Subject: Rib erector for our tunnel crews

Hello,

We set steel arch ribs for tunnelling contractors and build our own field equipment. At present the halves go up with a loader and a chain hoist while men stand under them. We need a crawler-mounted rib erector that holds both halves at the face while two crews bolt the crown joint and the tie rods. We want six machines a year.

A half rib weighs up to 1,000 kg. It is rolled from H-section of 125 to 300 mm, with an inner radius of about 7.8 m. We grip it up to 7.5 m above the floor, and lower down up to 5 m to either side of the machine's centreline. Each crew is two men with tools, 250 kg in all. They need a floor that goes up to 9 m high and out to walls 8 m from the centreline. The men's places follow EN 280. If all power fails, someone on the ground must be able to bring them down.

We set six ribs a day, 300 days a year, for ten years. After each rib the machine moves up about a metre, and there is no time for setting up. The floor is wet and soft, so keep the mean ground pressure below 100 kPa. Ramps reach 1 in 5, and 2.5 km/h is fast enough. For the low-loader, keep it within 3.3 m over the tracks and 40 t.

At the face we have a 400 V, 125 A three-phase socket. No engine may run there while ribs go up, but the machine must reach the face without a lead.

Our own steel fabrication shop will build it. It has no machine that can face or line-bore a large weldment, and its cutting table takes plate up to 3 m long.

Regards,
Plant manager, rib crews

---

**What a rib and two men do at full reach**

A 1,000 kg half rib hangs 7.72 m from the boom's lift pivot when the boom is level and out: 9.81 kN × 7.72 m = 76 kNm. With the estimated weight of boom and head this becomes about 200 kNm. A crew of 250 kg stands 9.85 m from its own pivot, which gives 24 kNm, or about 107 with boom and basket. These two moments size most of the machine. The duty is 6 × 300 × 10 = 18,000 ribs.

**Four booms on one house**

With one rib boom, the first half would have to stand alone while the second is fetched. So there are two catcher booms, side by side on the front plate. Baskets on the same booms would move the men with every correction of the rib, so the men get booms of their own.

These do not fit at the front, where the catcher booms' lugs take 1,730 mm of a 1,760 mm plate. They stand on a mast behind the operator instead, on arms 2.25 m long that swing out and bring their roots outside the catcher booms.

Jacks would carry more load at full reach, but would have to be set after every metre. The machine stands on its tracks and works to a load chart. A two-channel limiter weighs each boom by the pressures in its lift cylinder.

**Catcher booms**

Drawn in and swung 45°, a jaw stands only 4.4 m from the centreline. One stage of 1,600 mm brings it to 5.5 m. The tubes are S355 hollow sections, 300 × 350 × 12 and 200 × 250 × 16 mm. The inner one sees about 70 kNm at the outer tube's mouth, some 85 MPa.

The 160 mm lift cylinder gives 422 kN at 21 MPa. Its lever is 654 mm with the boom level: 276 kNm against 200. At 60° it still gives 160 kNm, where the load asks about 120. The head's tilt has 30 kNm at its weakest, where the rib asks 9.81 × 1.22 = 12, before the head's own weight. Boom swing has 39 kNm; a cross-fall of 5 % asks 0.05 × 200 = 10.

Each swing post turns on two ears 720 mm apart, so 197 kNm becomes 274 kN on an ear. Two bronze bushes of 80 × 47 mm bear it at about 37 MPa.

**Gripping a curved beam**

The centre of gravity of a 7.8 m half rib lies about 0.66 m inside its curve. The jaw therefore holds the rib 850 mm from the roll axis, which brings the weight close to that axis. Gripped a metre off its middle, the rib asks up to 9.81 × 1.12 = 11 kNm, before the catcher's own weight, of an actuator that gives 14.

The clamp pulls with 79 kN. At a friction of 0.15 on two faces that holds 24 kN against 9.8. The jaws close to 120 mm and open to 390, for sections from 125 to 300. A wedge key keeps the rib from turning, and a forked steady arm holds it 1.3 m away. Key and fork packer are changed with the section. The fixed jaw reaches 290 mm above the guide, which still takes 5 mm of the largest rib's outer flange. The moving jaw reaches 220 and misses that of a 250 mm rib by 16. The keys for 250 and 300 therefore have a 15 mm back plate, as high as the rib, that bears on both flanges. With the jaws open, a 300 mm rib passes such a key with 390 - 15 - 60 - 300 = 15 mm to spare.

Each catcher comes with a key for every JIS section: 105, 128, 151, 174, 220 and 268 mm wide for ribs of 125, 150, 175, 200, 250 and 300. The one for 125 is only 50 mm deep, as the web lies 59 behind the flange's edge, and the two smallest take the jaw's lower bolts alone. Packers fill the fork's slot, which a 300 mm rib fills by itself.

**Basket booms and mast**

One stage of 2.5 m would lift the basket's floor to 7.8 m only, so there are two. Three square tubes of 300, 250 and 200 mm reach 9 m. The lift cylinder is rated at 155 kNm against 107.

The arm is a welded box with a section modulus of 1,590 cm³: 169 kNm makes 106 MPa. Its swing cylinder has 33 kNm where a 5 % cross-fall asks 8.5. The basket's own swing has 20 kNm against 5.4.

A master cylinder at the boom's foot feeds the levelling cylinder, so the basket stays level without power. The slew turns at 3°/s, which is 0.65 m/s at a basket 12.4 m out; EN 280 allows 0.7.

**Joints for a shop without a boring mill**

Plate is cut, hollow sections are sawn, and both are welded. That suits six machines a year and needs no dies. Floors and webs are spliced, so that no plate is longer than 2,970 mm.

The slewing ring lies on 5 mm of epoxy grout on both faces, because nobody here can face its seats. The basket arm's bosses are turned before welding, and their 120 mm pins have 0.2 mm of play where the others have 0.1. Shim packs take up the welding tolerance. The counterweight is a steel casting, open toward the frame.

**Tracks and slew**

Shoes of 600 mm on 3.66 m of ground length give 324 kN / 4.39 m² = 74 kPa. A ramp of 1 in 5 asks 64 kN, and about 32 more for rolling. The drives pull 2 × 30 kNm / 0.352 m = 170 kN.

The slew drive gives 12 kNm at the pinion and, through 90 and 18 teeth, 60 at the ring. Even 600 kNm out of balance asks only 30 on a 5 % cross-fall.

**Guard over the operator**

The drop test of ISO 3449, level II, puts 11.6 kJ into the canopy. Its 4 mm sheet alone, bent between beams 1.11 m apart, yields at about 4 kN and would have to give way by 2.8 m, where a seated man's helmet leaves about 0.7. A 12 mm plate of S355 on top would yield at 1,050 × 12² / 4 × 355 = 13.4 kNm, or 4 × 13.4 / 1.11 = 48 kN, and stop the rock within 0.24 m. At 0.45 m ahead of the posts that would ask 22 kNm of the two, which yield at 43 each.

**Bought parts, power and hoses**

Cylinders, tracks, slewing ring, roll actuators, pumps, valves and controls are bought. A 123 kW diesel drives the machine to the face, where a 55 kW motor takes over at about 100 A. The trailing lead drops midway between the tracks. While it is plugged in, the controllers keep the slew within 15°, and the limiter stops it at 20°.

Hoses to each basket run in a duct on the base tube, then hang in loops that follow the two stages. A hand pump on the right front wall reaches both baskets' lift cylinders and stages. The full lift stroke takes 9.3 l / 45 cc = about 205 double strokes, and each stage about 110.

**Assembly and service**

The undercarriage and the upper frame are welded first. The ring is grouted in, the house is lowered on, and the slew backlash is set and dowelled. Counterweight, engine and tanks follow, then the catcher booms, the house covers and the operator's station, and last the basket booms. Each telescope is put together on stands before it is pinned on. Pivots are greased through nipples in pins, ears or bosses. House covers unbolt, and hand holes in the belly plate reach the rotary joint's hoses.

**Check against the brief**

- Half rib of 1,000 kg: met by the axes, but not at every reach. With the house straight ahead, both catchers level and out and the baskets drawn in, the estimate is 0.66 of the tipping moment, so close to the limit of two thirds that the limiter may refuse it: to be tested, and if it does, the counterweight must grow. The work itself, with both ribs held at the face and both crews out beside them, has no tipping sum yet; that must be worked out from the parts' weights before release.
- Sections 125 to 300 mm: within the clamp's travel and the fork's width, with a key and packer for each size, and a back plate where the moving jaw is too low. The model shows those for 200 mm; the whole set is to be tested.
- Grip height 7.5 m: met, at least 8.5 m with the catcher rolled up to 40° either way. Side reach 5 m: met, 5.5 m.
- Crew of 250 kg, floor at 9 m: met, 10.0 m. Walls at 8 m: within reach, subject to the load chart. All four booms level and out with full loads are refused.
- EN 280: slew speed met; the whole to be tested.
- Lowering without power: provided, to be tested.
- Ten years: to be tested. Reaching from wall to wall swings the mast's weld above its brace by an estimated 180 MPa. With its fillets the 25 mm brace takes up about 75 mm of the mast's wall, which is class 71 in EN 1993-1-9: with that standard's safety factor of 1.35, as men's lives hang on this weld, 2 million × (71 / (1.35 × 180))³ = 50,000 such swings, or 2.8 per rib. How many a rib really takes must be counted before the mast is released; if it is more, the mast needs a thicker wall there. The weld is in plain view for inspection.
- No setting up: met.
- Ground pressure: met, 74 kPa at the estimated 33 t and still 89 at 40 t. Ramp: pull met, grip on wet ground to be tested.
- Speed: about 3 km/h in the high range, to be tested.
- Width over the tracks: met, 2.98 m. The basket booms stand wider even with their arms fully forward, about 3.5 m over the turrets and 4.2 m over the baskets when these point straight ahead, so they may have to travel separately. Mass: 33 t estimated, to be weighed; it may come out some tonnes heavier.
- Supply: met, about 100 A.
- Cutting table: met, 2.97 m. Line boring: missed. The bores of the upper frame and boom tubes should be cut in line after welding, which needs a portable borer that the plant must agree to buy or hire. How much the plates must leave for it is still to be worked out; the model has them bored before welding.

Two more needs are missed: a safe place for the ribs that wait, and a guard over the operator. The head's tilt cannot take up a rib that lies flat, so ribs must wait propped on edge, where a tonne of steel can topple. On its two ends a half rib has its centre of gravity 1.28 m up, so one of 125 mm falls at a lean of 62 / 1,280 = 5 %. Each needs a stand that holds it on both sides until the catcher lifts it out. The stand's width, its footing on the soft floor and the rib's way out of it are still to be worked out, and the model below doesn't show it.

The canopy is 4 mm sheet, which doesn't stop a falling rock: with its posts, it must become a guard that passes the drop test of ISO 3449, level II. How a thicker plate is joined to beams and posts is still to be worked out, and the model has only the sheet. No machine may go to a crew until the stands are there and that test is passed.

design.py (build123d, millimetres) builds the pieces and their assembly, and ends with product, the parts list, where each made piece names the folder of its shop programs. Its other words: bodies: what moves as one, the first standing still; joins: how the copies of a body hold; joints: a tree, each at 0 in the pose drawn; stops: copies that meet at the end of a range; loops: pins that close a linkage; couples: gears, screws, belts and cables; rolls: how it runs on the floor; cables: drawn only; order: each copy with the way it comes from, and how far; show: about six seconds of the product at work; along: threaded on before the wire is fixed; carries: the load of its use; yearly: how many are made in a year; spec: the ratings, loads, sizes and flows of such a product; drives: what moves each axis; tools: tool points with their payload. Part 1 of 6:

FILE: design.py
"""Crawler rib erector for tunnels: two catcher booms, and two man baskets on swing-out arms."""
import re
from collections import defaultdict, namedtuple
from functools import cache
from math import acos, asin, atan2, cos, degrees, hypot, pi, radians, sin, tan

from build123d import *


Section = namedtuple("Section", "w h wall")
Ram = namedtuple("Ram", "bore rod tube stroke closed pin foot_w eye_w neck end")

HANDS = {"left": 1, "right": -1}
BOOM_POSE = {"left": dict(swing=42.5, lift=40, out=1400, tilt=-40, head=-42.5, roll=25, steady=0, grip=33, sag=2400),
             "right": dict(swing=37.5, lift=39, out=1080, tilt=-39, head=-37.5, roll=40, steady=-10, grip=39, sag=1200)}
BASKET_POSE = {"left": dict(arm=47, swing=-4, lift=2, first=1000, second=1620, sag=850),
               "right": dict(arm=8, swing=86, lift=40, first=1350, second=1250, sag=1250)}
BOOM_RANGE = dict(swing=(-45, 45), lift=(-30, 60), out=(0, 1600), tilt=(-60, 30), head=(-45, 45), roll=(-180, 180), steady=(-25, 0))
BASKET_RANGE = dict(arm=(0, 60), swing=(-15, 100), lift=(-20, 60), stage=(0, 2500), level=(-60, 30))
JAW_TRAVEL = 190

# ---- Pivots: a ground pin is keyed to two lugs and runs in the bushes of an ear
KING, BIG, SMALL, PIN_NOSE, PIN_TAIL = 120, 80, 50, 20, 3
PIN_PLAY, KING_PLAY = 0.1, 0.2
EAR, LUG, SMALL_EAR, SMALL_LUG, THIN_LUG = 50, 40, 40, 25, 15
KING_SEAT, BIG_SEAT, SMALL_SEAT, FLANGE, END_PLAY = 140, 95, 60, 5, 0.5
BUSH_TIGHT, BUSH_CLOSES = 0.09, 0.06  # pressed in, a bush's bore closes to its nominal size
SHIM = 2  # a pack of 0 to 4, made up on assembly to take the tolerances of tube, plate and welding
THRUST = FLANGE + SHIM + END_PLAY
BOSS_D, BOSS_BORE, BOSS_L, LONG_BUSH_L = 200, 130, 440, 120  # the basket arm's bushes bear 37 MPa at the root (169 kNm) and 23 at the tip (107 kNm)
KING_SPAN = BOSS_L + 2 * (THRUST + LUG)
KEEPER_T, KEEPER_BITE, KEEPER_OFF, KEEPER_PITCH = 10, 8, 16, 64
PIN_HEAD, CLIP_LAND, HEAD_RIM, HEAD_FLAT, PIN_STOP = 6, 10, 9, 1, (12, 40, 8)
CLIP_GROOVE, CLIP_T = {30: 28.6, 50: 47, 70: 67}, {30: 1.5, 50: 2, 70: 2.5}  # DIN 471
GREASE_AT, GREASE_WAY, GREASE_OUT, NIPPLE_THREAD, GREASE_GROOVE = {BIG: 58, SMALL: 53}, 8.5, 4, 12, (9, 1.5)
GROOVE_AT = {KING: 60, BIG: 14, SMALL: 20}  # from a bush's flange, over the pin's cross hole
DRILL_POINT = 0.3
EYE_PLAY, JIG_HOLE, CENTRE_HOLE = 2, 11, 4
SUNK_HEAD = 2.24 * 8  # ISO 10642 M8
FIT_UP = 0.2  # an opening for a hollow section is cut to the measured tube, and drawn to the nominal one
EDGE_BREAK = 0.4  # on every cut edge of steel sheet and plate; where it is dressed by hand it is left undrawn
CLEAR = {3: 3.2, 4: 4.5, 6: 6.6, 8: 9, 10: 11, 12: 13.5, 16: 17.5, 20: 22, 24: 26}

# ---- Hydraulic cylinders for 21 MPa. Those inside a tube clear its walls by 4 a side
BOOM_SWING_RAM = Ram(125, 70, 145, 470, 915, 50, 70, 70, 95, 780)
BOOM_LIFT_RAM = Ram(160, 90, 190, 910, 1515, 70, 140, 140, 200, 1385)
BOOM_SLIDE_RAM = Ram(80, 56, 95, 1600, 1900, 50, 268, 160, 60, 1820)
TILT_RAM = Ram(100, 56, 118, 430, 815, 50, 194, 103, 80, 700)
HEAD_RAM = Ram(100, 45, 118, 355, 650, 50, 158, 60, 75, 560)
CLAMP_RAM = Ram(80, 40, 95, 270, 570, 30, 168, 122, 50, 420)
STEADY_RAM = Ram(63, 36, 75, 215, 505, 30, 38, 40, 60, 385)
ARM_RAM = Ram(100, 56, 118, 380, 1600, 50, 70, 70, 100, 1150)
BASKET_SWING_RAM = Ram(100, 56, 118, 595, 1005, 50, 70, 293, 90, 880)
BASKET_LIFT_RAM = Ram(125, 70, 145, 1100, 1645, 50, 70, 70, 170, 1480)
FIRST_STAGE_RAM = Ram(75, 56, 85, 2500, 140, 50, 218, 268, 90, 3000)
SECOND_STAGE_RAM = Ram(75, 56, 85, 2500, 140, 40, 172, 218, 90, 3000)
LEVEL_RAM = Ram(80, 40, 95, 290, 635, 30, 167, 60, 50, 480)
MASTER_RAM = LEVEL_RAM._replace(foot_w=50, eye_w=50)
TRUNNION, TRUNNION_L, TRUNNION_HEAD, TRUNNION_SEAT, TRUNNION_THREAD = 40, 55, 4, 42, 14
LOCK_GROOVE, LOCK_BOSS, LOCK_FACE = (32, 11), 22, 37  # the groove in the second stage's pin, and the seat of its lock screw on the rod's eye
SENSOR_PORT, SENSOR_THREAD = 14, 12  # ISO 6149 M14 x 1.5

# ---- Undercarriage: track chain of 190 pitch with 600 triple-grouser shoes
GAUGE, SHOE_W, SHOE_T, GROUSER_H, GROUSER_PITCH = 2380, 600, 10, 26, 63
CHAIN_PITCH, CHAIN_LINKS, SPROCKET_TEETH, SPROCKET_T = 190, 50, 23, 50
LINK_IN, LINK_OUT, LINK_GAP, LINK_W, CHAIN_BUSH, BUSH_PLAY = 45, 55, 100, 35, 58, 1
LINK_TURN = 2 * 360 / SPROCKET_TEETH  # a link is a chord over two teeth
CHAIN_R = CHAIN_PITCH / 2 / sin(radians(LINK_TURN / 2))
TUMBLER = (CHAIN_LINKS - SPROCKET_TEETH / 2) * CHAIN_PITCH / 4  # half the distance from sprocket to idler
AXLE_Z, RAIL_R, SPROCKET_R = CHAIN_R + LINK_OUT + SHOE_T + GROUSER_H, CHAIN_R - LINK_IN, CHAIN_R + 14
TRACK_FRAME, TRACK_FRAME_L, TRACK_END_T = Section(300, 250, 16), 2680, 20
ROLLERS, CARRIERS, ROLLER_BOLTS, ROLLER_FOOT = range(-1200, 1201, 400), (-600, 600), (200, 230), 12
IDLER_BOLTS, IDLER_FLANGE, IDLER_AXLE, IDLER_SLIDE, IDLER_CHEEK_T, RECOIL, RECOIL_RAM = (220, 170), 30, 70, 100, 30, 60, 70
TRACK_STEP = Section(120, 60, 4)
DRIVE_PLATE_T, MOTOR_PILOT, MOTOR_PCD, HUB_D, HUB_PCD, DRIVE_BOLTS = 50, 300, 360, 390, 450, 16
CAR_RIBS, CAR_RIB_T, CAR_HALF, BELLY_Z, BELLY_T, SEAT_Z, SEAT_T = (-640, -250, 250, 640), 25, 700, 560, 15, 870, 40
CAR_WEB_R, CAR_WEBS = 630, (-45, 0, 45, 135, 180, 225)  # with the outer ribs, an eight-sided wall under the slewing ring's race
BELLY_HOLE, BELLY_HOLES, BELLY_LAP, BELLY_BOLTS = (320, 340), ((-350, 0), (350, 0)), 40, (350, 370)
CAR_LEG = (GAUGE / 2 - TRACK_FRAME.w / 2, 570)

# ---- Slewing ring and its drive
RING_D, RING_RACE, RING_H, RING_INNER_H, RING_INNER_PCD, RING_OUTER_PCD, RING_BOLTS = 1420, 1270, 100, 80, 1180, 1360, 32
SLEW_MODULE, RING_TEETH, PINION_TEETH, SLEW_PILOT, SLEW_PCD, SLEW_BOLTS = 12, 90, 18, 260, 370, 12
SLEW_Y = SLEW_MODULE * (RING_TEETH - PINION_TEETH) / 2
GROUT, DOWEL, DOWEL_L, DOWEL_IN = 5, 16, 70, 30
SLEW_DOWEL_X = SLEW_PCD / 2  # the drive's one dowel, square to the line of centres: it takes the teeth's side force, and the drive is swung about it to set the backlash
SWIVEL_BOLTS, SWIVEL_D, STEM_D, STEM_BOLTS, STEM_H, TORQUE_ARM, TORQUE_ARM_T, TORQUE_PEG = ((-110, 0), (110, 0)), 140, 90, ((-30, 0), (30, 0)), 110, 170, 10, (20, 40)
TORQUE_PLAY = 1.5  # of the peg in its fork: takes the plate's thickness tolerance and the paint on both

# ---- Upper frame
FLOOR_Z, FLOOR_T, REAR_FLOOR_T = SEAT_Z + SEAT_T + RING_H + 2 * GROUT, 40, 20
FLOOR_TOP, REAR_FLOOR_TOP = FLOOR_Z + FLOOR_T, FLOOR_Z + REAR_FLOOR_T
WEB_X, WEB_T, SKIRT_Z, WEB_LOW, DECK_Z, DECK_T = 750, 30, 960, 1300, 2240, 8
TAIL_Y, SPLICE_Y, BRACE_Y, DECK_Y, CROSS_Y, FRONT_Y = -2710, -1100, -700, -250, 870, 1870
TAIL_T, TAIL_HALF, TAIL_TOP, CROSS_T, FRONT_T, BRACE_T = 40, 1220, 1640, 20, 40, 25
DECK_L, DECK_BOLTS = (FRONT_Y - DECK_Y) / 2, (2 * WEB_X + WEB_T, 400)
FRONT_TOP, HORN_Z, HORN_L, HORN_TOP = 2500, 2450, 280, 40
MAST, MAST_Y, MAST_AHEAD = Section(250, 300, 25), -500, 25
MAST_RIBS, MAST_RIB_HALF, MAST_BACK = (2735, 2865), 200, 190
BULKHEAD_Y, BULKHEAD_T, BULKHEAD_SNIPE = -395, 20, 50  # its foot runs between two of the slewing ring's bolts
BULKHEAD_WAYS = {(470, 1270): (260, 200), (470, 1700): (380, 400)}  # middle and size of each window

# ---- House
WING_T, BAY, BAYS, WALL_T, SKIN = 12, 1200, 3, 6, 2
WING_TOP, HOUSE_L = FLOOR_Z + WING_T, BAY * BAYS
SILL, OUTRIGGER, TOP_RAIL = Section(60, 100, 8), Section(60, 60, 5), Section(100, 50, 8)
HOUSE_X, EAVE_Z, SHOULDER_X, HOUSE_Z, RAIL_X = 1358, 1770, 1220, 1898, 900
WING_W = HOUSE_X - SILL.w - WEB_X - WEB_T
COVER_BOLTS, COVER_BOLT_Z, COVER_BOLT_X, HOOD_BOLT_X, COVER_W = (-450, 450), 1010, 928, 876, BAY - 6
COVER_PATH = [(HOUSE_X + SKIN / 2, 975), (HOUSE_X + SKIN / 2, EAVE_Z), (SHOULDER_X, HOUSE_Z + SKIN / 2), (RAIL_X + 3, HOUSE_Z + SKIN / 2)]
HOOD_X, HOOD_Z, HOOD_R, BEND_R = 845, 2170, 150, 3
HOOD_PATH = [(RAIL_X - 3, HOUSE_Z + SKIN / 2), (HOOD_X, HOUSE_Z + SKIN / 2), (HOOD_X, HOOD_Z), (-HOOD_X, HOOD_Z), (-HOOD_X, HOUSE_Z + SKIN / 2), (3 - RAIL_X, HOUSE_Z + SKIN / 2)]
HOOD_RADII = [BEND_R, HOOD_R, HOOD_R, BEND_R]
ROOF_Y, ROOF_BOLTS = (TAIL_Y + BAY + BRACE_Y) / 2, (2 * HOOD_BOLT_X, 500)
HATCHES = {"Wide hatch": ((-680, 1790), (700, 140)), "Small hatch": ((1030, 1760), (190, 120))}
HATCH_LAP, COVER_HOLE, AIR_SLOT, FILL_HOLE = 14, 10, (400, 18), 160
HATCH_TAB, LOUVRES, LOUVRE_Z, LASHING_RINGS = (0, -68), (1000, 1090, 1180), 1858, ((1290, 1200), (1290, 1440))
GRILLE_SLOT, GRILLE_BAR, GRILLE_COUNT, GRILLE_Z = (270, 44), 12, (3, 12), 1410  # 0.41 m2 before a core of 0.65
LADDER_X, LADDER_W, RUNGS, STEP, STEP_L = -1070, 440, (1080, 1380, 1680), Section(150, 50, 4), 340
STAIR_Y, STAIR, TREAD, TREAD_AT = 1250, range(1200, 1900, 340), (270, 480, 6), (-1080, 645)
HANDRAIL_D, HANDRAIL_WALL, HANDRAIL_R, STAY_T, STAY_W, STAY_Z = 35, 4, 100, 10, 80, 720
GRAB_PATH = [(0, 0), (130, 0), (130, 1400), (-350, 1400), (-350, 930)]
HOOP_PATH, HOOP_X, HOOP_STAY_Z = [(0, 0), (0, 640), (300, 640), (300, 0)], {"left": -1440, "right": 850}, 1755
HOOP_BAR_Z = 2170
HOOP_Y, HOOP_Z = TAIL_Y - WALL_T - HANDRAIL_D / 2, TAIL_TOP + 10

# ---- Counterweight and cooler
WEIGHT_FACE = [(-1220, 650), (1220, 650), (1220, 1610), (355, 1640), (345, 1170), (-315, 1170), (-325, 1520), (-520, 1650), (-1200, 1600)]
WEIGHT_CORE = [(-1085, 785), (1085, 785), (1085, 1480), (445, 1500), (445, 1040), (-430, 1040), (-430, 1420), (-600, 1510), (-1085, 1475)]
WEIGHT_DEPTH, WEIGHT_SIDE, WEIGHT_FACET, WEIGHT_WALL, WEIGHT_FOOT, WEIGHT_DRAFT = 700, 450, 500, 130, 770, 1.5
WEIGHT_BOLTS = [(-1160, 1100), (1160, 1100), (-1000, 1560), (1000, 1560), (-620, 1580), (620, 1580), (-150, 1118), (150, 1118)]
HITCH_Z, HITCH_H, LINTEL_Z, LINTEL_HOLES, LINTEL_SEATS = 935, 200, 1090, range(-120, 121, 80), (-410, 410)
WEIGHT_DOWELS, WEIGHT_EYES = [(side * 1160, 1300) for side in (-1, 1)], [(-800, 1629, 210), (800, 1625, 210)]
COOLER, COOLER_AT, COOLER_ARM, COOLER_ARM_L, COOLER_BOLTS = (660, 160, 820), (20, -3240, 1340), Section(80, 100, 8), 640, [(x, y) for x in (-150, 150) for y in (240, 320)]

# ---- Units in the house: where each stands, and its bolts
ENGINE_AT, ENGINE_BOLTS = (-110, -2080), (800, 760)
PACK_AT, PACK_BOLTS = (-180, -1370), (350, 406)  # feet of an IEC 250M motor
RADIATOR_AT, RADIATOR_BOLTS, RADIATOR, AIR_SEAL_W = (-1080, -2080), (260, 700), (170, 860, 760), 20
VALVE_AT, VALVE_BOLTS = (0, 1400), (620, 200)
TANK, TANK_T, TANK_X, TANKS, TANK_BOLTS = (400, 900, 680), 4, 1060, (TAIL_Y + BAY / 2, TAIL_Y + HOUSE_L - BAY / 2), (300, 970)
FILLER_D, FILLER_BOLTS, TANK_LID_T, FILLER_T = 110, [(x, y) for x in (-75, 75) for y in (-45, 45)], 4, 20
HAND_HOLE_Z, DRAIN, DRAIN_Y, BAFFLE_Y, BAFFLE_H, SUCTION_PORTS = 80, 22, -250, 130, 360, {95: 100, 75: 250}
RESCUE_AT, RESCUE_BOLTS, RESCUE_WAY_AT = (1170, 1450), ((0, -150), (0, 150)), (900, 1450)
BATTERY_AT, BATTERY_BOLTS = (-1040, 300), ((0, -330), (0, 330))
INLET_AT, INLET_BOLTS, INLET_DROP, LEAD_D, LEAD_DROP, CLEATS, EARTH_AT = (-1150, -2600), ((-70, -70), (70, 70)), 130, 36, 100, (-450, 0), (-600, 1800)
TILT_SENSOR_AT, TILT_SENSOR_BOLTS, RING_ACCESS = (400, -100), ((-45, 0), (45, 0)), 70
UNIT_FOOT = 20

# ---- Openings in sheet that hoses and cables pass, each lined with rubber: size, corner radius, depth
Lining = namedtuple("Lining", "w h r t")
DECK_WAY, DESK_WAY, CAP_WAY, MAINS_WAY = Lining(80, 80, 40, DECK_T), Lining(80, 80, 40, 4), Lining(90, 90, 45, THIN_LUG), Lining(70, 70, 35, WALL_T)
CABINET_WAY, STARTER_WAY, COOLER_WAY = Lining(160, 380, 30, WALL_T), Lining(220, 100, 30, WALL_T), Lining(240, 70, 30, WALL_T)
BASE_WAY, DUCT_WAY, MAST_WAY, MAST_WAY_Z = Lining(200, 90, 20, WING_T), Lining(92, 142, 4, 10), Lining(40, 40, 20, MAST.wall), 1400
STARTER_WAY_AT, COOLER_WAY_AT, MAINS_WAY_AT, BASE_WAY_Z, LAMP_WAY_AT = (-700, -800), (-160, 1700), (-1290, 1700), 55, (-485, 740)
LINING_T, LINING_LIP, PLUG_TIGHT = 2, 4, 0.2

# ---- Cabinets, deck and canopy
CABINET_AT, CABINET, CABINET_T = (480, -1200), (370, 500, 650), 3
CABINET_PATH = [(CABINET[0], CABINET[1] / 2), (0, CABINET[1] / 2), (0, -CABINET[1] / 2), (CABINET[0], -CABINET[1] / 2)]
DOOR_FRAME, DOOR_RIM, DOOR_PLAY, GASKET_T, DOOR_SPACER = (CABINET[1] + 2 * CABINET_T, CABINET[2]), 25, 3, 6, (10, 4)
DOOR_HALF, DOOR_X = DOOR_FRAME[0] / 2 + DOOR_PLAY + CABINET_T / 2, CABINET[0] + WALL_T + DOOR_SPACER[1] + CABINET_T / 2
DOOR_BOLTS, BREATHER, BREATHER_AT = [(side * x, side * y) for side in (-1, 1) for x, y in ((240, -200), (240, 200), (0, 312))], 16, (275, 220)
DOOR_PATH = [(CABINET[0] - 40, -DOOR_HALF), (DOOR_X, -DOOR_HALF), (DOOR_X, DOOR_HALF), (CABINET[0] - 40, DOOR_HALF)]
CONTROLLERS, CONTROLLER_BOLTS, FUSES_AT, FUSE_BOLTS, CONTACTORS, CONTACTOR_BOLTS = ((-120, 170), (120, 170)), (-110, 110), (-180, -45), (-70, 70), ((120, -45), (190, -45)), (-45, 45)
LIMITER_AT, RELAY_AT = (-110, -215), (110, -215)
PANEL = [*(("Controller", at, CONTROLLER_BOLTS) for at in CONTROLLERS), *(("Valve contactor", at, CONTACTOR_BOLTS) for at in CONTACTORS),
         ("Fuse block", FUSES_AT, FUSE_BOLTS), ("Load limiter", LIMITER_AT, FUSE_BOLTS), ("Safety relay", RELAY_AT, FUSE_BOLTS)]
CABINET_WAY_AT = (CABINET_AT[0] + 110, CABINET_AT[1])
BOARD, BOARD_HOLES, BOARD_Z, STANDOFF_H = (100, 70, 1.6), (90, 60), -45, 12
BOARD_TERMINALS = dict(supply=(-40, 0), engine=(30, 20), dump=(30, 0), motor=(30, -20))
STARTER_AT, STARTER_BOLTS = (-WEB_X - WEB_T, -480, 2070), ((0, -110), (0, 110))
POST, POST_X, POST_FOOT, CANOPY_Z, CANOPY_HALF, CANOPY_L, CANOPY_T = Section(120, 120, 8), 615, 1900, 4440, 850, 1240, 4
POST_Y, CANOPY_Y, POST_VENT_Z, CANOPY_RING = CROSS_Y - POST.w / 2, 1120, 3620, (740, CANOPY_Z - 150)
CANOPY_PATH = [(CANOPY_HALF, -130), (CANOPY_HALF, CANOPY_T / 2), (-CANOPY_HALF, CANOPY_T / 2), (-CANOPY_HALF, -130)]
LAMP_BAR, LAMP_BAR_Y, LAMPS = Section(60, 40, 8), (CANOPY_Y - CANOPY_L / 2 + 30, POST_Y + 700), (-320, -10, 260, 470)
ROOF_UNITS = {"Floodlight": (-490, (-45, 45)), "Camera": (0, (0,)), "Aerial": (190, (0,)), "Receiver": (400, (-125, 125))}  # where each stands on the rear bar, and its bolts
SEAT_AT, SEAT_BOLTS, CUSHION_Z = (120, 1060), (440, 180), 450  # 905 from backrest to front rail, all of it the operator's
CONSOLE_AT, CONSOLE_BOLTS, CONSOLE_Z = (535, 1420), (180, 440), 700  # beside the seat, at the height of his right elbow
STALK_AT, STALK_Z, STALK_THREAD = (-65, 230), 1270, 12
GUARD_H, GUARD_X, GUARD_Y, BACK_RAIL_Y = 1000, 725, (1000, 1845), POST_Y - 20  # guard rails to ISO 2867
EXTINGUISHER_AT, EXTINGUISHER_BOLTS = (-1328, 1060), (-40, 540)

# ---- Telescopes
COLLAR_T, COLLAR_RIM, COLLARS = 15, 35, (15, 120)
PAD, PAD_BACK, PAD_BOLTS, DOUBLER = (100, 200), 60, (-60, 0, 60), (1200, 250, 10)
PAD_PLAY = 0.5  # pads, pucks and strips are cut to the measured tubes, and drawn to the nominal ones
PUCK_D, PUCK_HOLE, PUCK_STEM, PUCK_TOP, PUCK_SIDE = 50, 25, 9, (40, 180), 330

# ---- Catcher boom, in the frames of its links: x ahead, z up
BOOM_ROOT, LIFT_X = (700, 2150, 2380), 300
POST_BACK, POST_BACK_T, POST_HALF, POST_SPAN, POST_EAR, POST_EARS = 120, 30, 150, (-780, 130), 100, (-760, -40)
POST_LUGS = (-THRUST - LUG, POST_EAR + THRUST)
SWING_SPAN, SWING_BUSH_L, EAR_R, EAR_NIPPLE = POST_LUGS[1] + LUG - POST_LUGS[0], 47, 110, 105
LUG_HEEL, LUG_TAIL, LUG_HOLLOW, LUG_HOLLOW_R = 165, 140, (250, 75), 120  # the hollow clears the post when it is swung inward
SWING_LEVER, SWING_Z, SWING_FOOT = 330, -450, (415, 1000)
LIFT_FOOT, LIFT_EYE = (80, -650), (1900, -330)
OUTER, OUTER_X, OUTER_L, HEEL_T = Section(300, 350, 12), 250, 3770, 30
INNER, INNER_X, INNER_L, TIP = Section(200, 250, 16), 500, 4150, 4900
SLIDE_FOOT, HEAD_VALVE_X = 330, 4400
HOSE_CLAMPS, HOSE_CLAMP_Z, HOSE_CLAMP_OUT, BUNDLE = (1300, 2250, 3200), -60, 55, 70
TILT_FOOT, TILT_EYE = (-1020, -330), (80, -290)
KNUCKLE_X, KNUCKLE_T, HEAD_X, HEAD_FOOT, HEAD_LEVER = 150, 25, 300, (-520, 280), 250
KNUCKLE_HALF, KNUCKLE_GAP = INNER.w / 2 - THRUST, HEAD_RAM.foot_w + EYE_PLAY
YOKE_X, YOKE_T, YOKE_W = 150, 30, 360
ROLL_L, ROLL_D, ROLL_FLANGE, ROLL_BASE_PCD, ROLL_PCD, ROLL_BOLTS, ROLL_PILOT = 600, 260, 30, 320, 200, 12, 120
VISE, GUIDE, GUIDE_X, GUIDE_L, VISE_RAM, VISE_RAM_X, VISE_RAM_L = (-200, 650), Section(200, 200, 12), -380, 535, Section(150, 150, 10), -200, 580
CLAMP_FOOT, CLAMP_EYE, JAW_T = -320, 330, 40
CLAMP_VALVE, STRIP, STRIP_SCREWS, STRIP_SINK = (100, 110, 110), (355, 90), (-120, 120), 2
JAW_KEY, JAW_KEY_TAPER, JAW_KEY_Z, JAW_KEY_BOLTS, KEY_THREAD = (260, 174, 60), 20, 199.8, (180, 70), 30
GUARD_PATH, GUARD_BAR, GUARD_R = [(84, 740), (84, 1034), (-484, 1034), (-484, 640)], (12, 150), 134
STEADY_AT, STEADY_FOOT, STEADY_EYE, STEADY_L, STEADY_T, STEADY_BACK = (200, 560), (330, 100), (780, -160), 880, 20, 110
RIB_R, RIB_H, RIB_WEB, RIB_FLANGE, RIB_ARC = 7800, 200, 8, 12, 82  # half an arch of JIS G 3192 H-200
RIB_MOST, FORK_PLAY, FORK_PRONG, FORK_FLOOR, FORK_LIP, FORK_TOP, PACKER_BOLTS = 300, 5, 65, 77, 230, 310, (115, 195)
FORK_SLOT = (SMALL_EAR - FORK_PLAY, SMALL_EAR + RIB_MOST + FORK_PLAY)

# ---- Basket arm, boom and basket
ARM, ARM_WEB, ARM_ROOT, ARM_L, ARM_WAIST, ARM_TIP_R = Section(300, 240, 25), 15, (290, MAST_Y, 2850), 2250, 1100, 125  # a welded box, W = 1590 cm3: 105 MPa at the root
ARM_FOOT, ARM_EYE, ARM_RAM_Z, ARM_CLEVIS, HANGER_GAP = (90, -170), 1750, -215, ARM_RAM.eye_w + EYE_PLAY, 170
ROOT_BOSS_Z, TIP_BOSS_Z = ARM_RAM_Z - ARM_CLEVIS / 2 + THRUST, ARM.h / 2 + 20 - BOSS_L
MAST_TOP = ARM_ROOT[2] + ARM_RAM_Z - ARM_CLEVIS / 2 - LUG + KING_SPAN
TURRET, TURRET_X, TURRET_T = Section(250, 150, 16), 150, 30  # the column, W = 490 cm3: 75 MPa under 37 kNm at full reach
TURRET_NOSE, TURRET_TOP = TURRET_X + TURRET.h, TIP_BOSS_Z + BOSS_L + THRUST + LUG
TURRET_FOOT, TURRET_LEVER = (950, 230), (-235, 260)
HOIST_Z, HOIST_FOOT, HOIST_EYE = 440, (370, -770), (2240, -360)
MASTER_FOOT, MASTER_EYE, MASTER_Y, MASTER_LUG = (797, 45), (-22, 199), 273, (80, 210)  # the levelling cylinder's triangle, closing as that opens
BOX_X, BOX_L, BOX_BACK, BOX_TOP, BOX_BOLTS, SHELF_T, BANK_BOLTS = 770, 600, 330, 460, (-200, 200), 12, ((-170, 0), (170, 0))
BOX_PATH = [(BOX_BACK, -40), (BOX_BACK, BOX_TOP), (-ARM.w / 2 - SKIN / 2, BOX_TOP), (-ARM.w / 2 - SKIN / 2, 51)]
BOX_BOLT_Z, BANK_Y = (ARM.h - ARM.wall) / 2, 110
STAGE_UP = 45  # the tubes' axis lies this far above the pivot, which also holds the first stage's rod
BASE, BASE_X, BASE_L = Section(300, 300, 12), -150, 3650
MID, MID_X, MID_L = Section(250, 250, 12), 80, 3600
FLY, FLY_X, FLY_L, FLY_CAP_T, FLY_TIP = Section(200, 200, 10), 340, 3430, 20, 4000
SECOND_FOOT = 250
DUCT, DUCT_X, DUCT_L, SADDLE_D, SADDLE_WALL, SADDLE_L, GUIDE_BAR_L = Section(100, 150, 4), 340, 2700, 160, 5, 240, 3280
DUCT_SADDLE_AT, DUCT_SADDLE_L, MID_SADDLE_AT = (3140, -45), 130, (MID_X + MID_L - PAD_BACK, STAGE_UP)  # drawn in, they leave 328 for the loop's two legs of 70
LOOP_Y = (225, 340)  # the leg from the duct hangs outside the collars, and that from the mid tube outside the duct's saddle
DUCT_SCREWS, DUCT_SCREW_Z = range(1150, 2700, 480), -55
LEVEL_EYE, LEVEL_FOOT, SPACER_T = (193, -52), (170, -780), 6
BASKET, BASKET_X, BASKET_Z, MID_RAIL_Z = (1100, 1400, 1100), 300, -1100, -495
RAIL, TOE, BASKET_FLOOR_T, MESH_T = Section(40, 40, 3), Section(40, 150, 3), 4, 3  # rails and toe boards to EN 280
MESH_WINDOW, MESH_PITCH, MESH_COUNT = (110, 107), (125, 122), (8, 8)
MESH_SCREWS = [(a * MESH_PITCH[0], b * MESH_PITCH[1]) for a in (-3, 0, 3) for b in (-3, 0, 3)]  # where bars cross: they hold the screen flat while its edges are broken
GATE_SPAN, GATE_INSET, GATE_DROP, GATE_BOLTS, GATE_OPEN = 500, 50, 280, (-120, 120), 80  # post to post; the hinge inside the rails, and its middle under their top
ANCHOR_Z, ANCHOR_T = -400, 10
DESK_X, DESK_Y, DESK_Z, DESK_W, DESK_T, DESK_R = 195, 420, -560, 460, 4, 5
DESK_PATH = [(-20, 290), (80, -170), (80, DESK_Z + DESK_T / 2), (BASKET_X, DESK_Z + DESK_T / 2)]

S355, S235, PIN_STEEL, BRONZE, ACETAL = "structural steel S355", "mild steel S235", "alloy steel 42CrMo4", "phosphor bronze", "acetal (POM)"
WHITE, DARK, GREY, BLACK = "#f1efe6 paint", "#35332f paint", "#8d9094 paint", "black paint"
X, Y, Z = Vector(1, 0, 0), Vector(0, 1, 0), Vector(0, 0, 1)
BOTH = (-1, 1)
pieces = {}


def listed(function, entry):
    name = re.sub(r" m(\d)", r" M\1", function.__name__[5:].replace("_", " ").capitalize())
    pieces[name] = entry
    return cache(function)


def made(material=S355, finish=WHITE):
    return lambda function: listed(function, {"folder": function.__name__[5:], "material": material, "finish": finish})


def bought(name, kg=None, finish=None, **more):
    unit = {"grams": round(kg * 1000), "finish": finish, "material": "steel"} if kg else {}
    return lambda function: listed(function, {"bought": name, **unit, **more})


# ---- Features that the pieces share

def corners(size, at=(0, 0)):
    return [(at[0] + a * size[0] / 2, at[1] + b * size[1] / 2) for a in BOTH for b in BOTH]


def shifted(spots, at):
    return [(at[0] + x, at[1] + y) for x, y in spots]


def bolt_circle(d, count, at=(0, 0)):
    return [(at[0] + d / 2 * cos(2 * pi * (k + 0.5) / count), at[1] + d / 2 * sin(2 * pi * (k + 0.5) / count)) for k in range(count)]


def level(spots, z):
    return [(x, y, z) for x, y in spots]


def dowels(pcd):
    """The two places on a bolt circle that its dowels take."""
    return [(side * pcd / 2, 0) for side in BOTH]


def tapped(d, pitch, spots, z0, z1):
    return [{"male": False, "d": d, "pitch": pitch, "from": [x, y, z0], "to": [x, y, z1]} for x, y in spots]


def outline(*stations, mode=Mode.ADD):
    """A plate's outline, anticlockwise through corners (x, y) and round circles (x, y, r); a negative r is a hollow."""
    stations = [(*s, 0)[:3] for s in stations]
    runs, edges = [], []
    for (x0, y0, r0), (x1, y1, r1) in zip(stations, stations[1:] + stations[:1]):
        side = atan2(y1 - y0, x1 - x0) - asin((r1 - r0) / hypot(x1 - x0, y1 - y0)) - pi / 2
        runs.append(((x0 + r0 * cos(side), y0 + r0 * sin(side)), (x1 + r1 * cos(side), y1 + r1 * sin(side)), side))
    for (x, y, r), before, after in zip(stations, runs[-1:] + runs, runs):
        if r:
            half = before[2] + (after[2] - before[2]) % (2 * pi if r > 0 else -2 * pi) / 2
            edges.append(Edge.make_three_point_arc(before[1], (x + r * cos(half), y + r * sin(half)), after[0]))
        edges.append(Edge.make_line(after[0], after[1]))
    add(Face(Wire(edges)), mode=mode)


def holes(d, *spots):
    with Locations(*spots):
        Circle(d / 2, mode=Mode.SUBTRACT)


def windows(size, r, *spots):
    with Locations(*spots):
        RectangleRounded(*size, r, mode=Mode.SUBTRACT)


def opening(way, *spots, grown=0, mode=Mode.SUBTRACT):
    with Locations(*spots):
        Circle(way.r + grown, mode=mode) if way.w == 2 * way.r else RectangleRounded(way.w + 2 * grown, way.h + 2 * grown, way.r + grown, mode=mode)


def socket(section, at=(0, 0)):
    """The opening that a hollow section is welded into."""
    windows((section.w + FIT_UP, section.h + FIT_UP), 2 * section.wall, at)


def pin_hole(d, keeper, at=(0, 0)):
    """A pivot pin's hole, and the two M12 of the keeper plate that lies toward that angle."""
    holes(d, at)
    holes(12, *[Vector(at) + Vector(d / 2 + KEEPER_OFF, side * KEEPER_PITCH / 2).rotate(Axis.Z, keeper) for side in BOTH])


def hollow(section, length):
    """A length of hollow section along x."""
    with BuildSketch(Plane.YZ) as end:
        RectangleRounded(section.w, section.h, 2 * section.wall)
        RectangleRounded(section.w - 2 * section.wall, section.h - 2 * section.wall, section.wall, mode=Mode.SUBTRACT)
    extrude(end.sketch, amount=length)


def drum(d, start, way, length, mode=Mode.ADD):
    with Locations(Plane(start, z_dir=way)):
        Cylinder(d / 2, length, align=(Align.CENTER, Align.CENTER, Align.MIN), mode=mode)


def drill(d, way, depth, *spots):
    with Locations(*[Plane(spot, z_dir=way) for spot in spots]):
        Cylinder(d / 2, depth, align=(Align.CENTER, Align.CENTER, Align.MIN), mode=Mode.SUBTRACT)


def block(size, at, r=0, mode=Mode.ADD):
    """A block that stands on at, its upright edges rounded by r."""
    with BuildSketch(Plane(at)) as plan:
        RectangleRounded(*size[:2], r) if r else Rectangle(*size[:2])
    extrude(plan.sketch, amount=size[2], mode=mode)


def folded(path, t, width, radii=None):
    """Sheet folded along a path in x and z, its width centred on y = 0."""
    with BuildLine(Plane.XZ) as line:
        FilletPolyline(*path, radius=[r + t / 2 for r in radii or [BEND_R] * (len(path) - 2)])
    with BuildSketch(Plane(line.line @ 0, x_dir=Y, z_dir=line.line % 0)) as edge:
        Rectangle(width, t)
    sweep(edge.sketch, line.line)


def handrail(path):
    with BuildLine() as line:
        FilletPolyline(*path, radius=HANDRAIL_R)
    with BuildSketch(Plane(line.line @ 0, z_dir=line.line % 0)) as ring:
        Circle(HANDRAIL_D / 2)
        Circle(HANDRAIL_D / 2 - HANDRAIL_WALL, mode=Mode.SUBTRACT)
    sweep(ring.sketch, line.line)


def gear(teeth, tip, root, backlash, mode=Mode.ADD):
    """An involute wheel of the slewing gear's module, with a tooth on +y; tip and root in modules."""
    pitch_r, edges = SLEW_MODULE * teeth / 2, []
    base_r, radii = pitch_r * cos(radians(20)), (pitch_r - root * SLEW_MODULE, pitch_r, pitch_r + tip * SLEW_MODULE)
    roll = lambda r: tan(acos(min(base_r / r, 1))) - acos(min(base_r / r, 1))
    half = lambda r: pi / 2 / teeth - backlash / 2 / pitch_r + roll(pitch_r) - roll(r)
    flanks = [[Vector(0, r).rotate(Axis.Z, 360 * k / teeth + side * degrees(half(r))) for r in radii[::-side]] for k in range(teeth) for side in BOTH]
    for flank, following in zip(flanks, flanks[1:] + flanks[:1]):
        edges += [Edge.make_three_point_arc(*flank), Edge.make_line(flank[-1], following[0])]
    add(Face(Wire(edges)), mode=mode)


def walls(section):
    """A hollow section's four walls: the way out, the way across, and the distance from the axis."""
    return [(Z, Y, section.h / 2), (-Z, Y, section.h / 2), (Y, Z, section.w / 2), (-Y, Z, section.w / 2)]


def pad_holes(section, length):
    for out, across, far in walls(section):
        drill(CLEAR[8], -out, section.wall, *[X * (length - PAD_BACK) + out * far + across * v for v in PAD_BOLTS])


def puck_seats(section):
    """For each wall, the way out and the pucks' places: they bear beside the corners, four of them on the loaded top."""
    seats = []
    for (out, across, far), stations in zip(walls(section), (PUCK_TOP, PUCK_TOP[:1], [PUCK_SIDE], [PUCK_SIDE])):
        beside = (section.w if out.Z else section.h) / 2 - 2 * section.wall - PUCK_D / 2 + 2
        seats.append((out, [X * x + out * far + across * side * beside for x in stations for side in BOTH]))
    return seats


def puck_holes(section):
    for out, spots in puck_seats(section):
        drill(PUCK_HOLE, -out, section.wall, *spots)


def cross_hole(section, d, x, z=0):
    drill(d, Y, section.w, (x, -section.w / 2, z))


def pad_t(outer, inner):
    return (outer.w - inner.w) / 2 - outer.wall - PAD_PLAY


# ---- Families: pins, bushes, pads, bolts and cylinders

def grease_ways(d, span):
    """From each end of a pivot pin to the bush beside it: the end's z, the way in, and the z of the cross hole. King pins and swing pins stay solid."""
    if d == KING or (d, span) == (BIG, SWING_SPAN):
        return []
    near = min(GREASE_AT[d], span / 2)
    return [(PIN_NOSE, -Z, -near), (-span - PIN_TAIL, Z, near - span)][:1 + (near < span / 3)]


def eye_grease_way(span):
    """From the head of a cylinder's pin into the eye."""
    return PIN_HEAD, -Z, -min(span / 2, 62)


def grease_drilling(d, end, way, z):
    drill(10, way, NIPPLE_THREAD, Z * end)
    drill(GREASE_WAY, way, abs(z - end) + GREASE_OUT, Z * end)
    with Locations(Plane(Z * z + way * GREASE_OUT, z_dir=way)):
        Cone(GREASE_WAY / 2, 0, DRILL_POINT * GREASE_WAY, align=(Align.CENTER, Align.CENTER, Align.MIN), mode=Mode.SUBTRACT)
    drill(GREASE_OUT, -Y, d / 2, Z * z)


def pivot_pin(d, span):
    """Hardened and ground; the keeper plate lies in its slot."""
    with BuildPart() as part:
        drum(d - (KING_PLAY if d == KING else PIN_PLAY), (0, 0, PIN_NOSE), -Z, PIN_NOSE + span + PIN_TAIL)
        chamfer(part.edges().filter_by(GeomType.CIRCLE), 2)
        block((2 * KEEPER_BITE, d, KEEPER_T + 1), (d / 2, 0, -0.5), mode=Mode.SUBTRACT)
        for way in grease_ways(d, span):
            grease_drilling(d, *way)
    return part.part


def clipped_pin(d, grip, rim):
    """A headed pin with a circlip groove."""
    with BuildPart() as part:
        drum(d + 2 * rim, (0, 0, 0), Z, PIN_HEAD)
        drum(d - PIN_PLAY, (0, 0, 0), -Z, grip + CLIP_LAND)
        rims = part.edges().filter_by(GeomType.CIRCLE).sort_by(Axis.Z)
        chamfer([rims[0], rims[-1]], 1)
        with BuildSketch(Plane.XY.offset(-grip - END_PLAY)):
            Circle(d / 2)
            Circle(CLIP_GROOVE[d] / 2, mode=Mode.SUBTRACT)
        extrude(amount=-CLIP_T[d] - 0.15, mode=Mode.SUBTRACT)
        with Locations((0, 0, CENTRE_HOLE / 2 - grip - CLIP_LAND)):
            Cone(CENTRE_HOLE * tan(radians(30)), 0, CENTRE_HOLE, mode=Mode.SUBTRACT)
    return part.part


def eye_pin(d, span):
    """The flat of its head lies against a stop, so that only the cylinder's greased eye turns on it."""
    with BuildPart() as part:
        add(clipped_pin(d, span + SHIM, HEAD_RIM))
        block((2 * HEAD_RIM, 2 * d, PIN_HEAD), (d / 2 + HEAD_FLAT + HEAD_RIM, 0, 0), mode=Mode.SUBTRACT)
        grease_drilling(d, *eye_grease_way(span))
    return part.part


def tube_pin(d, span):
    """Holds a cylinder inside a tube, where nothing turns."""
    return clipped_pin(d, span + SHIM, 4)


def shim(d, outer):
    with BuildPart() as part:
        with BuildSketch():
            Circle(outer / 2)
            holes(d + 0.2, (0, 0))
        extrude(amount=SHIM)
    return part.part


def circlip(d):
    with BuildPart() as part:
        with BuildSketch():
            Circle(d / 2 + 4)
            holes(CLIP_GROOVE[d], (0, 0))
        extrude(amount=-CLIP_T[d])
    return part.part


def bush(d, seat, length, grooved=True):
    with BuildPart() as part:
        drum(seat + 18, (0, 0, 0), Z, FLANGE)
        drum(seat + BUSH_TIGHT, (0, 0, 0), -Z, length)
        drill(d + BUSH_CLOSES, -Z, length + FLANGE, (0, 0, FLANGE))
        rims = part.edges().filter_by(GeomType.CIRCLE).group_by(Axis.Z)
        chamfer(rims[0] + rims[-1], 1)
        if grooved:
            drill(d + 2 * GREASE_GROOVE[1], Z, GREASE_GROOVE[0], (0, 0, -GROOVE_AT[d] - GREASE_GROOVE[0] / 2))
    return part.part


def wear_pad(t):
    with BuildPart() as part:
        block((*PAD, t), (0, 0, 0))
        drill(8, Z, t, *[(0, v, 0) for v in PAD_BOLTS])
    return part.part


def wear_puck(t):
    with BuildPart() as part:
        drum(PUCK_D, (0, 0, 0), Z, t)
        drum(PUCK_HOLE - 0.3, (0, 0, 0), -Z, PUCK_STEM)
        rims = part.edges().filter_by(GeomType.CIRCLE).sort_by(Axis.Z)
        chamfer([rims[0], rims[-1]], 1)
    return part.part


def collar(section):
    with BuildPart() as part:
        with BuildSketch():
            RectangleRounded(section.w + 2 * COLLAR_RIM, section.h + 2 * COLLAR_RIM, 50)
            socket(section)
        extrude(amount=COLLAR_T)
    return part.part


def lining(way):
    with BuildPart() as part:
        for grown, depth in ((LINING_LIP, LINING_T), (0, -way.t)):
            with BuildSketch() as rim:
                opening(way, (0, 0), grown=grown, mode=Mode.ADD)
                opening(way, (0, 0), grown=-LINING_T)
            extrude(rim.sketch, amount=depth)
    return part.part


def plug(d, head, depth):
    with BuildPart() as part:
        drum(head, (0, 0, 0), Z, 3)
        fillet(part.edges().sort_by(Axis.Z)[-1], 2)
        drum(d, (0, 0, 0), -Z, depth)
        drill(d - 6, -Z, depth, (0, 0, 0))
    return part.part


def hex_bolt(d, length):
    flats, high = {6: (10, 4), 8: (13, 5.3), 10: (16, 6.4), 12: (18, 7.5), 16: (24, 10), 20: (30, 12.5), 24: (36, 15)}[d]
    with BuildPart() as part:
        with BuildSketch():
            RegularPolygon(flats / 2, 6, major_radius=False)
        extrude(amount=high)
        drum(d, (0, 0, 0), -Z, length)
    return part.part


def sunk_screw(length):
    with BuildPart() as part:
        Cone(0, SUNK_HEAD / 2, SUNK_HEAD / 2, align=(Align.CENTER, Align.CENTER, Align.MAX))
        drum(8, (0, 0, 0), -Z, length)
        with BuildSketch():
            RegularPolygon(2.5, 6, major_radius=False)
        extrude(amount=-3, mode=Mode.SUBTRACT)
    return part.part


FITTED = "counterbalance valve and stroke sensor"
RESCUED = f"shuttle valve for the rescue pump, {FITTED}"
LOCKED = f"rod eye tapped M10, {FITTED}"


def ram_name(ram, fitted=FITTED):
    return f"hydraulic cylinder {ram.bore}/{ram.rod} x {ram.stroke}, {ram.closed} closed, 21 MPa, with bushed eyes, {fitted}"


def ram_eye(d, width):
    with BuildSketch() as half:
        Rectangle(0.9 * d, width, align=(Align.MIN, Align.CENTER))
        chamfer(half.vertices().group_by(Axis.X)[-1], d / 10)
    revolve(half.sketch, Axis.Y)
    drill(d, Y, width, (0, -width / 2, 0))


def ram_port(ram):
    """The top of a barrel's valve block, where its hoses end."""
    return Vector(ram.neck + ram.bore, 0, ram.tube / 2 + 0.3 * ram.bore)


def barrel(ram, valve=True):
    """Foot eye at the origin, the gland toward +x."""
    with BuildPart() as part:
        drum(ram.tube, X * ram.neck, X, ram.end - ram.neck)
        chamfer(part.edges().filter_by(GeomType.CIRCLE), ram.bore / 16)
        block((ram.neck, min(ram.foot_w, ram.rod) - 4, ram.pin), (ram.neck / 2, 0, -ram.pin / 2))
        ram_eye(ram.pin, ram.foot_w)
        if valve:
            port, high = ram_port(ram), 0.45 * ram.bore
            block((ram.bore, 0.6 * ram.bore, high), port - Z * high)
            block((30, 30, high), (ram.end - 50, 0, port.Z - high))
            drum(ram.bore / 6, port - Z * ram.bore / 8, X, ram.end - 50 - port.X)
        drill(ram.bore, X, ram.stroke + 0.6 * ram.bore, X * (ram.neck + 0.3 * ram.bore))
        drill(ram.rod + 0.2, X, ram.end, X * (ram.neck + ram.bore))
    return part.part


def sensor_ports(ram):
    """In the side of a lift cylinder's valve block: one to the piston's side, one to the rod's."""
    return [ram_port(ram) + Vector(side * ram.bore / 4, 0.3 * ram.bore, -16) for side in BOTH]


def sensor_threads(ram):
    return [{"male": False, "d": SENSOR_PORT, "pitch": 1.5, "from": port, "to": port - Y * (SENSOR_THREAD + 3)} for port in sensor_ports(ram)]


def lift_barrel(ram):
    with BuildPart() as part:
        add(barrel(ram))
        drill(SENSOR_PORT, -Y, SENSOR_THREAD + 3, *sensor_ports(ram))
    return part.part


def rod(ram):
    """Rod eye at the origin, the piston toward -x."""
    length = ram.closed - ram.neck - 0.3 * ram.bore
    with BuildPart() as part:
        drum(ram.bore - 0.2, X * -length, X, 0.6 * ram.bore)
        drum(ram.rod, X * -length, X, length - 1.6 * ram.pin)
        drum(min(ram.rod, ram.eye_w) - 6, (0, 0, 0), -X, 1.6 * ram.pin)
        ram_eye(ram.pin, ram.eye_w)
    return part.part


def stage_barrel(ram, drop):
    """Held by trunnions at its gland, so that only the rod is a strut; its far end rides on a skid. The origin lies at the closed rod's eye."""
    with BuildPart() as part:
        drum(ram.tube, X * ram.neck, X, ram.end - ram.neck)
        drum(TRUNNION + 24, (ram.closed, -ram.foot_w / 2, 0), Y, ram.foot_w)
        block((80, 60, drop - 0.2), (ram.end - 40, 0, 0.2 - drop))
        for side in BOTH:
            drill(TRUNNION, Y * -side, TRUNNION_SEAT, (ram.closed, side * ram.foot_w / 2, 0))
            drill(8, Y * -side, TRUNNION_SEAT + TRUNNION_THREAD, (ram.closed, side * ram.foot_w / 2, 0))
        drill(ram.bore, X, ram.stroke + 0.6 * ram.bore, X * (ram.neck + 100))
        drill(ram.rod + 0.2, X, 100, X * ram.neck)
    return part.part


def trunnion_threads(ram):
    floor = ram.foot_w / 2 - TRUNNION_SEAT
    return [{"male": False, "d": 8, "pitch": 1.25, "from": [ram.closed, side * floor, 0], "to": [ram.closed, side * (floor - TRUNNION_THREAD), 0]} for side in BOTH]


def stage_rod(ram):
    with BuildPart() as part:
        length = ram.neck + 100 + ram.stroke
        drum(ram.rod, (0, 0, 0), X, length)
        drum(ram.bore - 0.2, X * length, X, 0.6 * ram.bore)
        ram_eye(ram.pin, ram.eye_w)
    return part.part


def stage_name(ram, fitted):
    return f"hydraulic cylinder {ram.bore}/{ram.rod} x {ram.stroke}, trunnion block {ram.foot_w:.0f} wide, fed through the rod, 21 MPa, with {fitted}"


def roller(tread, drop):
    """A sealed double-flanged roller whose foot lies on z = 0, its axle drop below."""
    rails = LINK_GAP / 2 + LINK_W
    with BuildPart() as part:
        block((280, 280, ROLLER_FOOT), (0, 0, -ROLLER_FOOT), 30)
        drum(tread, (-rails - 3, 0, -drop), X, 2 * rails + 6)
        drum(60, (-135, 0, -drop), X, 270)
        for side in BOTH:
            drum(tread + 26, (side * (rails + 3), 0, -drop), X * side, 16)
            block((30, 100, drop + 35), (side * 123, 0, -drop - 40))
        drill(CLEAR[16], -Z, ROLLER_FOOT, *level(corners(ROLLER_BOLTS), 0))
    return part.part


@made()
def make_keeper():
    """Axle holder after DIN 15058."""
    with BuildPart() as part:
        with BuildSketch():
            outline((-KEEPER_OFF - KEEPER_BITE + 0.3, -50), (12, -44, 6), (12, 44, 6), (-KEEPER_OFF - KEEPER_BITE + 0.3, 50))
            holes(CLEAR[12], *[(0, side * KEEPER_PITCH / 2) for side in BOTH])
        extrude(amount=KEEPER_T)
    return part.part


@made()
def make_pin_stop():
    with BuildPart() as part:
        block(PIN_STOP, (PIN_STOP[0] / 2, 0, 0), 2)
    return part.part


@made(BRONZE, "bronze")
def make_big_bush():
    return bush(BIG, BIG_SEAT, EAR)


@made(BRONZE, "bronze")
def make_swing_bush():
    """Two to an ear bear 37 MPa under 274 kN; the gap between them is their grease groove"""
    return bush(BIG, BIG_SEAT, SWING_BUSH_L, grooved=False)


@made(BRONZE, "bronze")
def make_long_bush():
    return bush(KING, KING_SEAT, LONG_BUSH_L)


@made(BRONZE, "bronze")
def make_small_bush():
    return bush(SMALL, SMALL_SEAT, SMALL_EAR)


@made(ACETAL, "black plastic")
def make_thick_pad():
    return wear_pad(pad_t(OUTER, INNER))


@made(BRONZE, "bronze")
def make_thin_pad():
    return wear_pad(pad_t(BASE, MID))

@made(ACETAL, "black plastic")
def make_thick_puck():
    return wear_puck(pad_t(OUTER, INNER))


@made(ACETAL, "black plastic")
def make_thin_puck():
    return wear_puck(pad_t(BASE, MID))


@made()
def make_doubler():
    """Spreads a lift cylinder's force to the side walls of its boom"""
    with BuildPart() as part:
        with BuildSketch():
            RectangleRounded(*DOUBLER[:2], 60)
        extrude(amount=DOUBLER[2])
    return part.part


@made(PIN_STEEL, "steel")
def make_trunnion_pin():
    """Its head, with the screw sunk in it, stays 8.5 below the faces of the pucks"""
    with BuildPart() as part:
        drum(TRUNNION + 8, (0, 0, 0), Z, TRUNNION_HEAD)
        drum(TRUNNION - PIN_PLAY, (0, 0, 0), -Z, TRUNNION_L)
        rims = part.edges().filter_by(GeomType.CIRCLE).sort_by(Axis.Z)
        chamfer([rims[0], rims[-1]], 1)
        with Locations(Z * TRUNNION_HEAD):
            CounterSinkHole(CLEAR[8] / 2, SUNK_HEAD / 2, counter_sink_angle=90)
    return part.part


@bought("ISO10642 M8x70")
def make_trunnion_screw():
    return sunk_screw(70)


@bought("flush grease nipple after DIN 3405 A, M10 x 1.5", 0.006, "zinc steel", threads=[{"male": True, "d": 10, "pitch": 1.5, "from": [0, 0, 0], "to": [0, 0, -8]}])
def make_grease_nipple():
    with BuildPart() as part:
        with BuildSketch():
            RegularPolygon(5.5, 6, major_radius=False)
        extrude(amount=3)
        drum(10, (0, 0, 0), -Z, 8)
        with Locations((0, 0, 2)):
            Cone(1, 3.5, 2, mode=Mode.SUBTRACT)
    return part.part


@bought("ISO4032 M6")
def make_nut_m6():
    with BuildPart() as part:
        with BuildSketch():
            RegularPolygon(5, 6, major_radius=False)
            holes(6, (0, 0))
        extrude(amount=5.2)
    return part.part


@bought("ISO2338 16x70")
def make_dowel():
    with BuildPart() as part:
        drum(DOWEL, (0, 0, 0), Z, DOWEL_L)
        chamfer(part.edges().filter_by(GeomType.CIRCLE), DOWEL / 10)
    return part.part


@bought("rubber blanking plug 160", 0.1, "white plastic", material="EPDM rubber")
def make_cover_plug():
    return plug(FILL_HOLE, FILL_HOLE + 16, 8)


@bought("ribbed tube plug 35", 0.005, "white plastic", material="HDPE")
def make_rail_plug():
    return plug(HANDRAIL_D - 2 * HANDRAIL_WALL, HANDRAIL_D, 15)  # its barbed ribs, 1.5 over the bore, are drawn folded flat


@bought("ISO4017 M6x10")
def make_bolt_m6x10():
    return hex_bolt(6, 10)


@bought("ISO4017 M6x12")
def make_bolt_m6x12():
    return hex_bolt(6, 12)


@bought("ISO4017 M6x16")
def make_bolt_m6x16():
    return hex_bolt(6, 16)


@bought("ISO4017 M8x12")
def make_bolt_m8x12():
    return hex_bolt(8, 12)


@bought("ISO4017 M8x16")
def make_bolt_m8x16():
    return hex_bolt(8, 16)


@bought("ISO4017 M8x20")
def make_bolt_m8x20():
    return hex_bolt(8, 20)


@bought("ISO4017 M8x30")
def make_bolt_m8x30():
    return hex_bolt(8, 30)


@bought("ISO4017 M8x35")
def make_bolt_m8x35():
    return hex_bolt(8, 35)


@bought("ISO4017 M8x50")
def make_bolt_m8x50():
    return hex_bolt(8, 50)


@bought("ISO4017 M10x16")
def make_bolt_m10x16():
    return hex_bolt(10, 16)


@bought("ISO4017 M10x20")
def make_bolt_m10x20():
    return hex_bolt(10, 20)


@bought("ISO4017 M10x25")
def make_bolt_m10x25():
    return hex_bolt(10, 25)


@bought("ISO4017 M12x25")
def make_bolt_m12x25():
    return hex_bolt(12, 25)


@bought("ISO4017 M12x35")
def make_bolt_m12x35():
    return hex_bolt(12, 35)


@bought("ISO4017 M16x30")
def make_bolt_m16x30():
    return hex_bolt(16, 30)


@bought("ISO4017 M16x40")
def make_bolt_m16x40():
    return hex_bolt(16, 40)


@bought("ISO4017 M16x50")
def make_bolt_m16x50():
    return hex_bolt(16, 50)


@bought("ISO4017 M16x55")
def make_bolt_m16x55():
    return hex_bolt(16, 55)


@bought("ISO4017 M16x60")
def make_bolt_m16x60():
    return hex_bolt(16, 60)


@bought("ISO4017 M16x90")
def make_bolt_m16x90():
    return hex_bolt(16, 90)


@bought("ISO4017 M20x60")
def make_bolt_m20x60():
    return hex_bolt(20, 60)


@bought("ISO4017 M20x70")
def make_bolt_m20x70():
    return hex_bolt(20, 70)


@bought("ISO4017 M20x80")
def make_bolt_m20x80():
    return hex_bolt(20, 80)


@bought("ISO4017 M24x80")
def make_bolt_m24x80():
    return hex_bolt(24, 80)


@bought("ISO4017 M24x120")
def make_bolt_m24x120():
    return hex_bolt(24, 120)


@bought("circlip DIN 471 30 x 1.5", 0.004, "blackened steel")
def make_circlip_30():
    return circlip(30)


@bought("circlip DIN 471 50 x 2", 0.010, "blackened steel")
def make_circlip_50():
    return circlip(50)


@bought("circlip DIN 471 70 x 2.5", 0.020, "blackened steel")
def make_circlip_70():
    return circlip(70)


@bought("shim rings DIN 988 30 x 42, packed to 2 thick", 0.011, "steel")
def make_shim_30():
    return shim(30, 42)


@bought("shim rings DIN 988 50 x 62, packed to 2 thick", 0.017, "steel")
def make_shim_50():
    return shim(50, 62)


@bought("shim rings DIN 988 70 x 90, packed to 2 thick", 0.039, "steel")
def make_shim_70():
    return shim(70, 90)


@bought("shim rings DIN 988 80 x 100, packed to 2 thick", 0.044, "steel")
def make_shim_80():
    return shim(80, 100)


@bought("shim rings DIN 988 120 x 150, packed to 2 thick", 0.1, "steel")
def make_shim_120():
    return shim(120, 150)


@bought("rubber grommet strip, cut to 461", 0.018, "black rubber", material="NBR rubber")
def make_edge_trim_92x142():
    return lining(DUCT_WAY)


@bought("rubber grommet strip, cut to 1028", 0.030, "black rubber", material="NBR rubber")
def make_edge_trim_160x380():
    return lining(CABINET_WAY)


@bought("rubber grommet strip, cut to 546", 0.024, "black rubber", material="NBR rubber")
def make_edge_trim_200x90():
    return lining(BASE_WAY)


@bought("rubber grommet strip, cut to 588", 0.017, "black rubber", material="NBR rubber")
def make_edge_trim_220x100():
    return lining(STARTER_WAY)


@bought("rubber grommet strip, cut to 568", 0.016, "black rubber", material="NBR rubber")
def make_edge_trim_240x70():
    return lining(COOLER_WAY)


@made(PIN_STEEL, "steel")
def make_eye_pin_30x70():
    return eye_pin(30, 70)


@made(PIN_STEEL, "steel")
def make_eye_pin_30x82():
    return eye_pin(30, 82)


@made(PIN_STEEL, "steel")
def make_eye_pin_30x88():
    return eye_pin(30, 88)


@made(PIN_STEEL, "steel")
def make_eye_pin_30x142():
    return eye_pin(30, 142)


@made(PIN_STEEL, "steel")
def make_eye_pin_30x150():
    return tube_pin(30, 150)


@made(PIN_STEEL, "steel")
def make_eye_pin_30x199():
    return eye_pin(30, 199)


@made(PIN_STEEL, "steel")
def make_eye_pin_30x200():
    return tube_pin(30, 200)


@made(PIN_STEEL, "steel")
def make_eye_pin_40x250():
    """Flush with the mid tube at both ends: the lock screw in the rod's eye stands in its groove"""
    with BuildPart() as part:
        Cylinder((SECOND_STAGE_RAM.pin - PIN_PLAY) / 2, MID.w)
        chamfer(part.edges().filter_by(GeomType.CIRCLE), 1)
        with BuildSketch():
            Circle(SECOND_STAGE_RAM.pin / 2)
            holes(LOCK_GROOVE[0], (0, 0))
        extrude(amount=LOCK_GROOVE[1] / 2, both=True, mode=Mode.SUBTRACT)
    return part.part


@made(PIN_STEEL, "steel")
def make_eye_pin_50x92():
    return eye_pin(50, 92)


@made(PIN_STEEL, "steel")
def make_eye_pin_50x122():
    return eye_pin(50, 122)


@made(PIN_STEEL, "steel")
def make_eye_pin_50x137():
    return eye_pin(50, 137)


@made(PIN_STEEL, "steel")
def make_eye_pin_50x185():
    return eye_pin(50, 185)


@made(PIN_STEEL, "steel")
def make_eye_pin_50x200():
    return tube_pin(50, 200)


@made(PIN_STEEL, "steel")
def make_eye_pin_50x240():
    return eye_pin(50, 240)


@made(PIN_STEEL, "steel")
def make_eye_pin_50x250():
    return eye_pin(50, 250)


@made(PIN_STEEL, "steel")
def make_eye_pin_50x300():
    return tube_pin(50, 300)


@made(PIN_STEEL, "steel")
def make_eye_pin_70x222():
    return eye_pin(70, 222)


@made(PIN_STEEL, "steel")
def make_eye_pin_70x242():
    return eye_pin(70, 242)


@bought("rubber grommet 70", 0.007, "black rubber", material="NBR rubber")
def make_grommet_70x6():
    return lining(MAINS_WAY)


@bought("rubber grommet 40", 0.008, "black rubber", material="NBR rubber")
def make_grommet_40x25():
    return lining(MAST_WAY)


@bought("rubber grommet 80", 0.006, "black rubber", material="NBR rubber")
def make_grommet_80x4():
    return lining(DESK_WAY)


@bought("rubber grommet 80", 0.008, "black rubber", material="NBR rubber")
def make_grommet_80x8():
    return lining(DECK_WAY)


@bought("rubber grommet 90", 0.014, "black rubber", material="NBR rubber")
def make_grommet_90x15():
    return lining(CAP_WAY)


@made(PIN_STEEL, "steel")
def make_pivot_pin_50x88():
    return pivot_pin(50, 88)
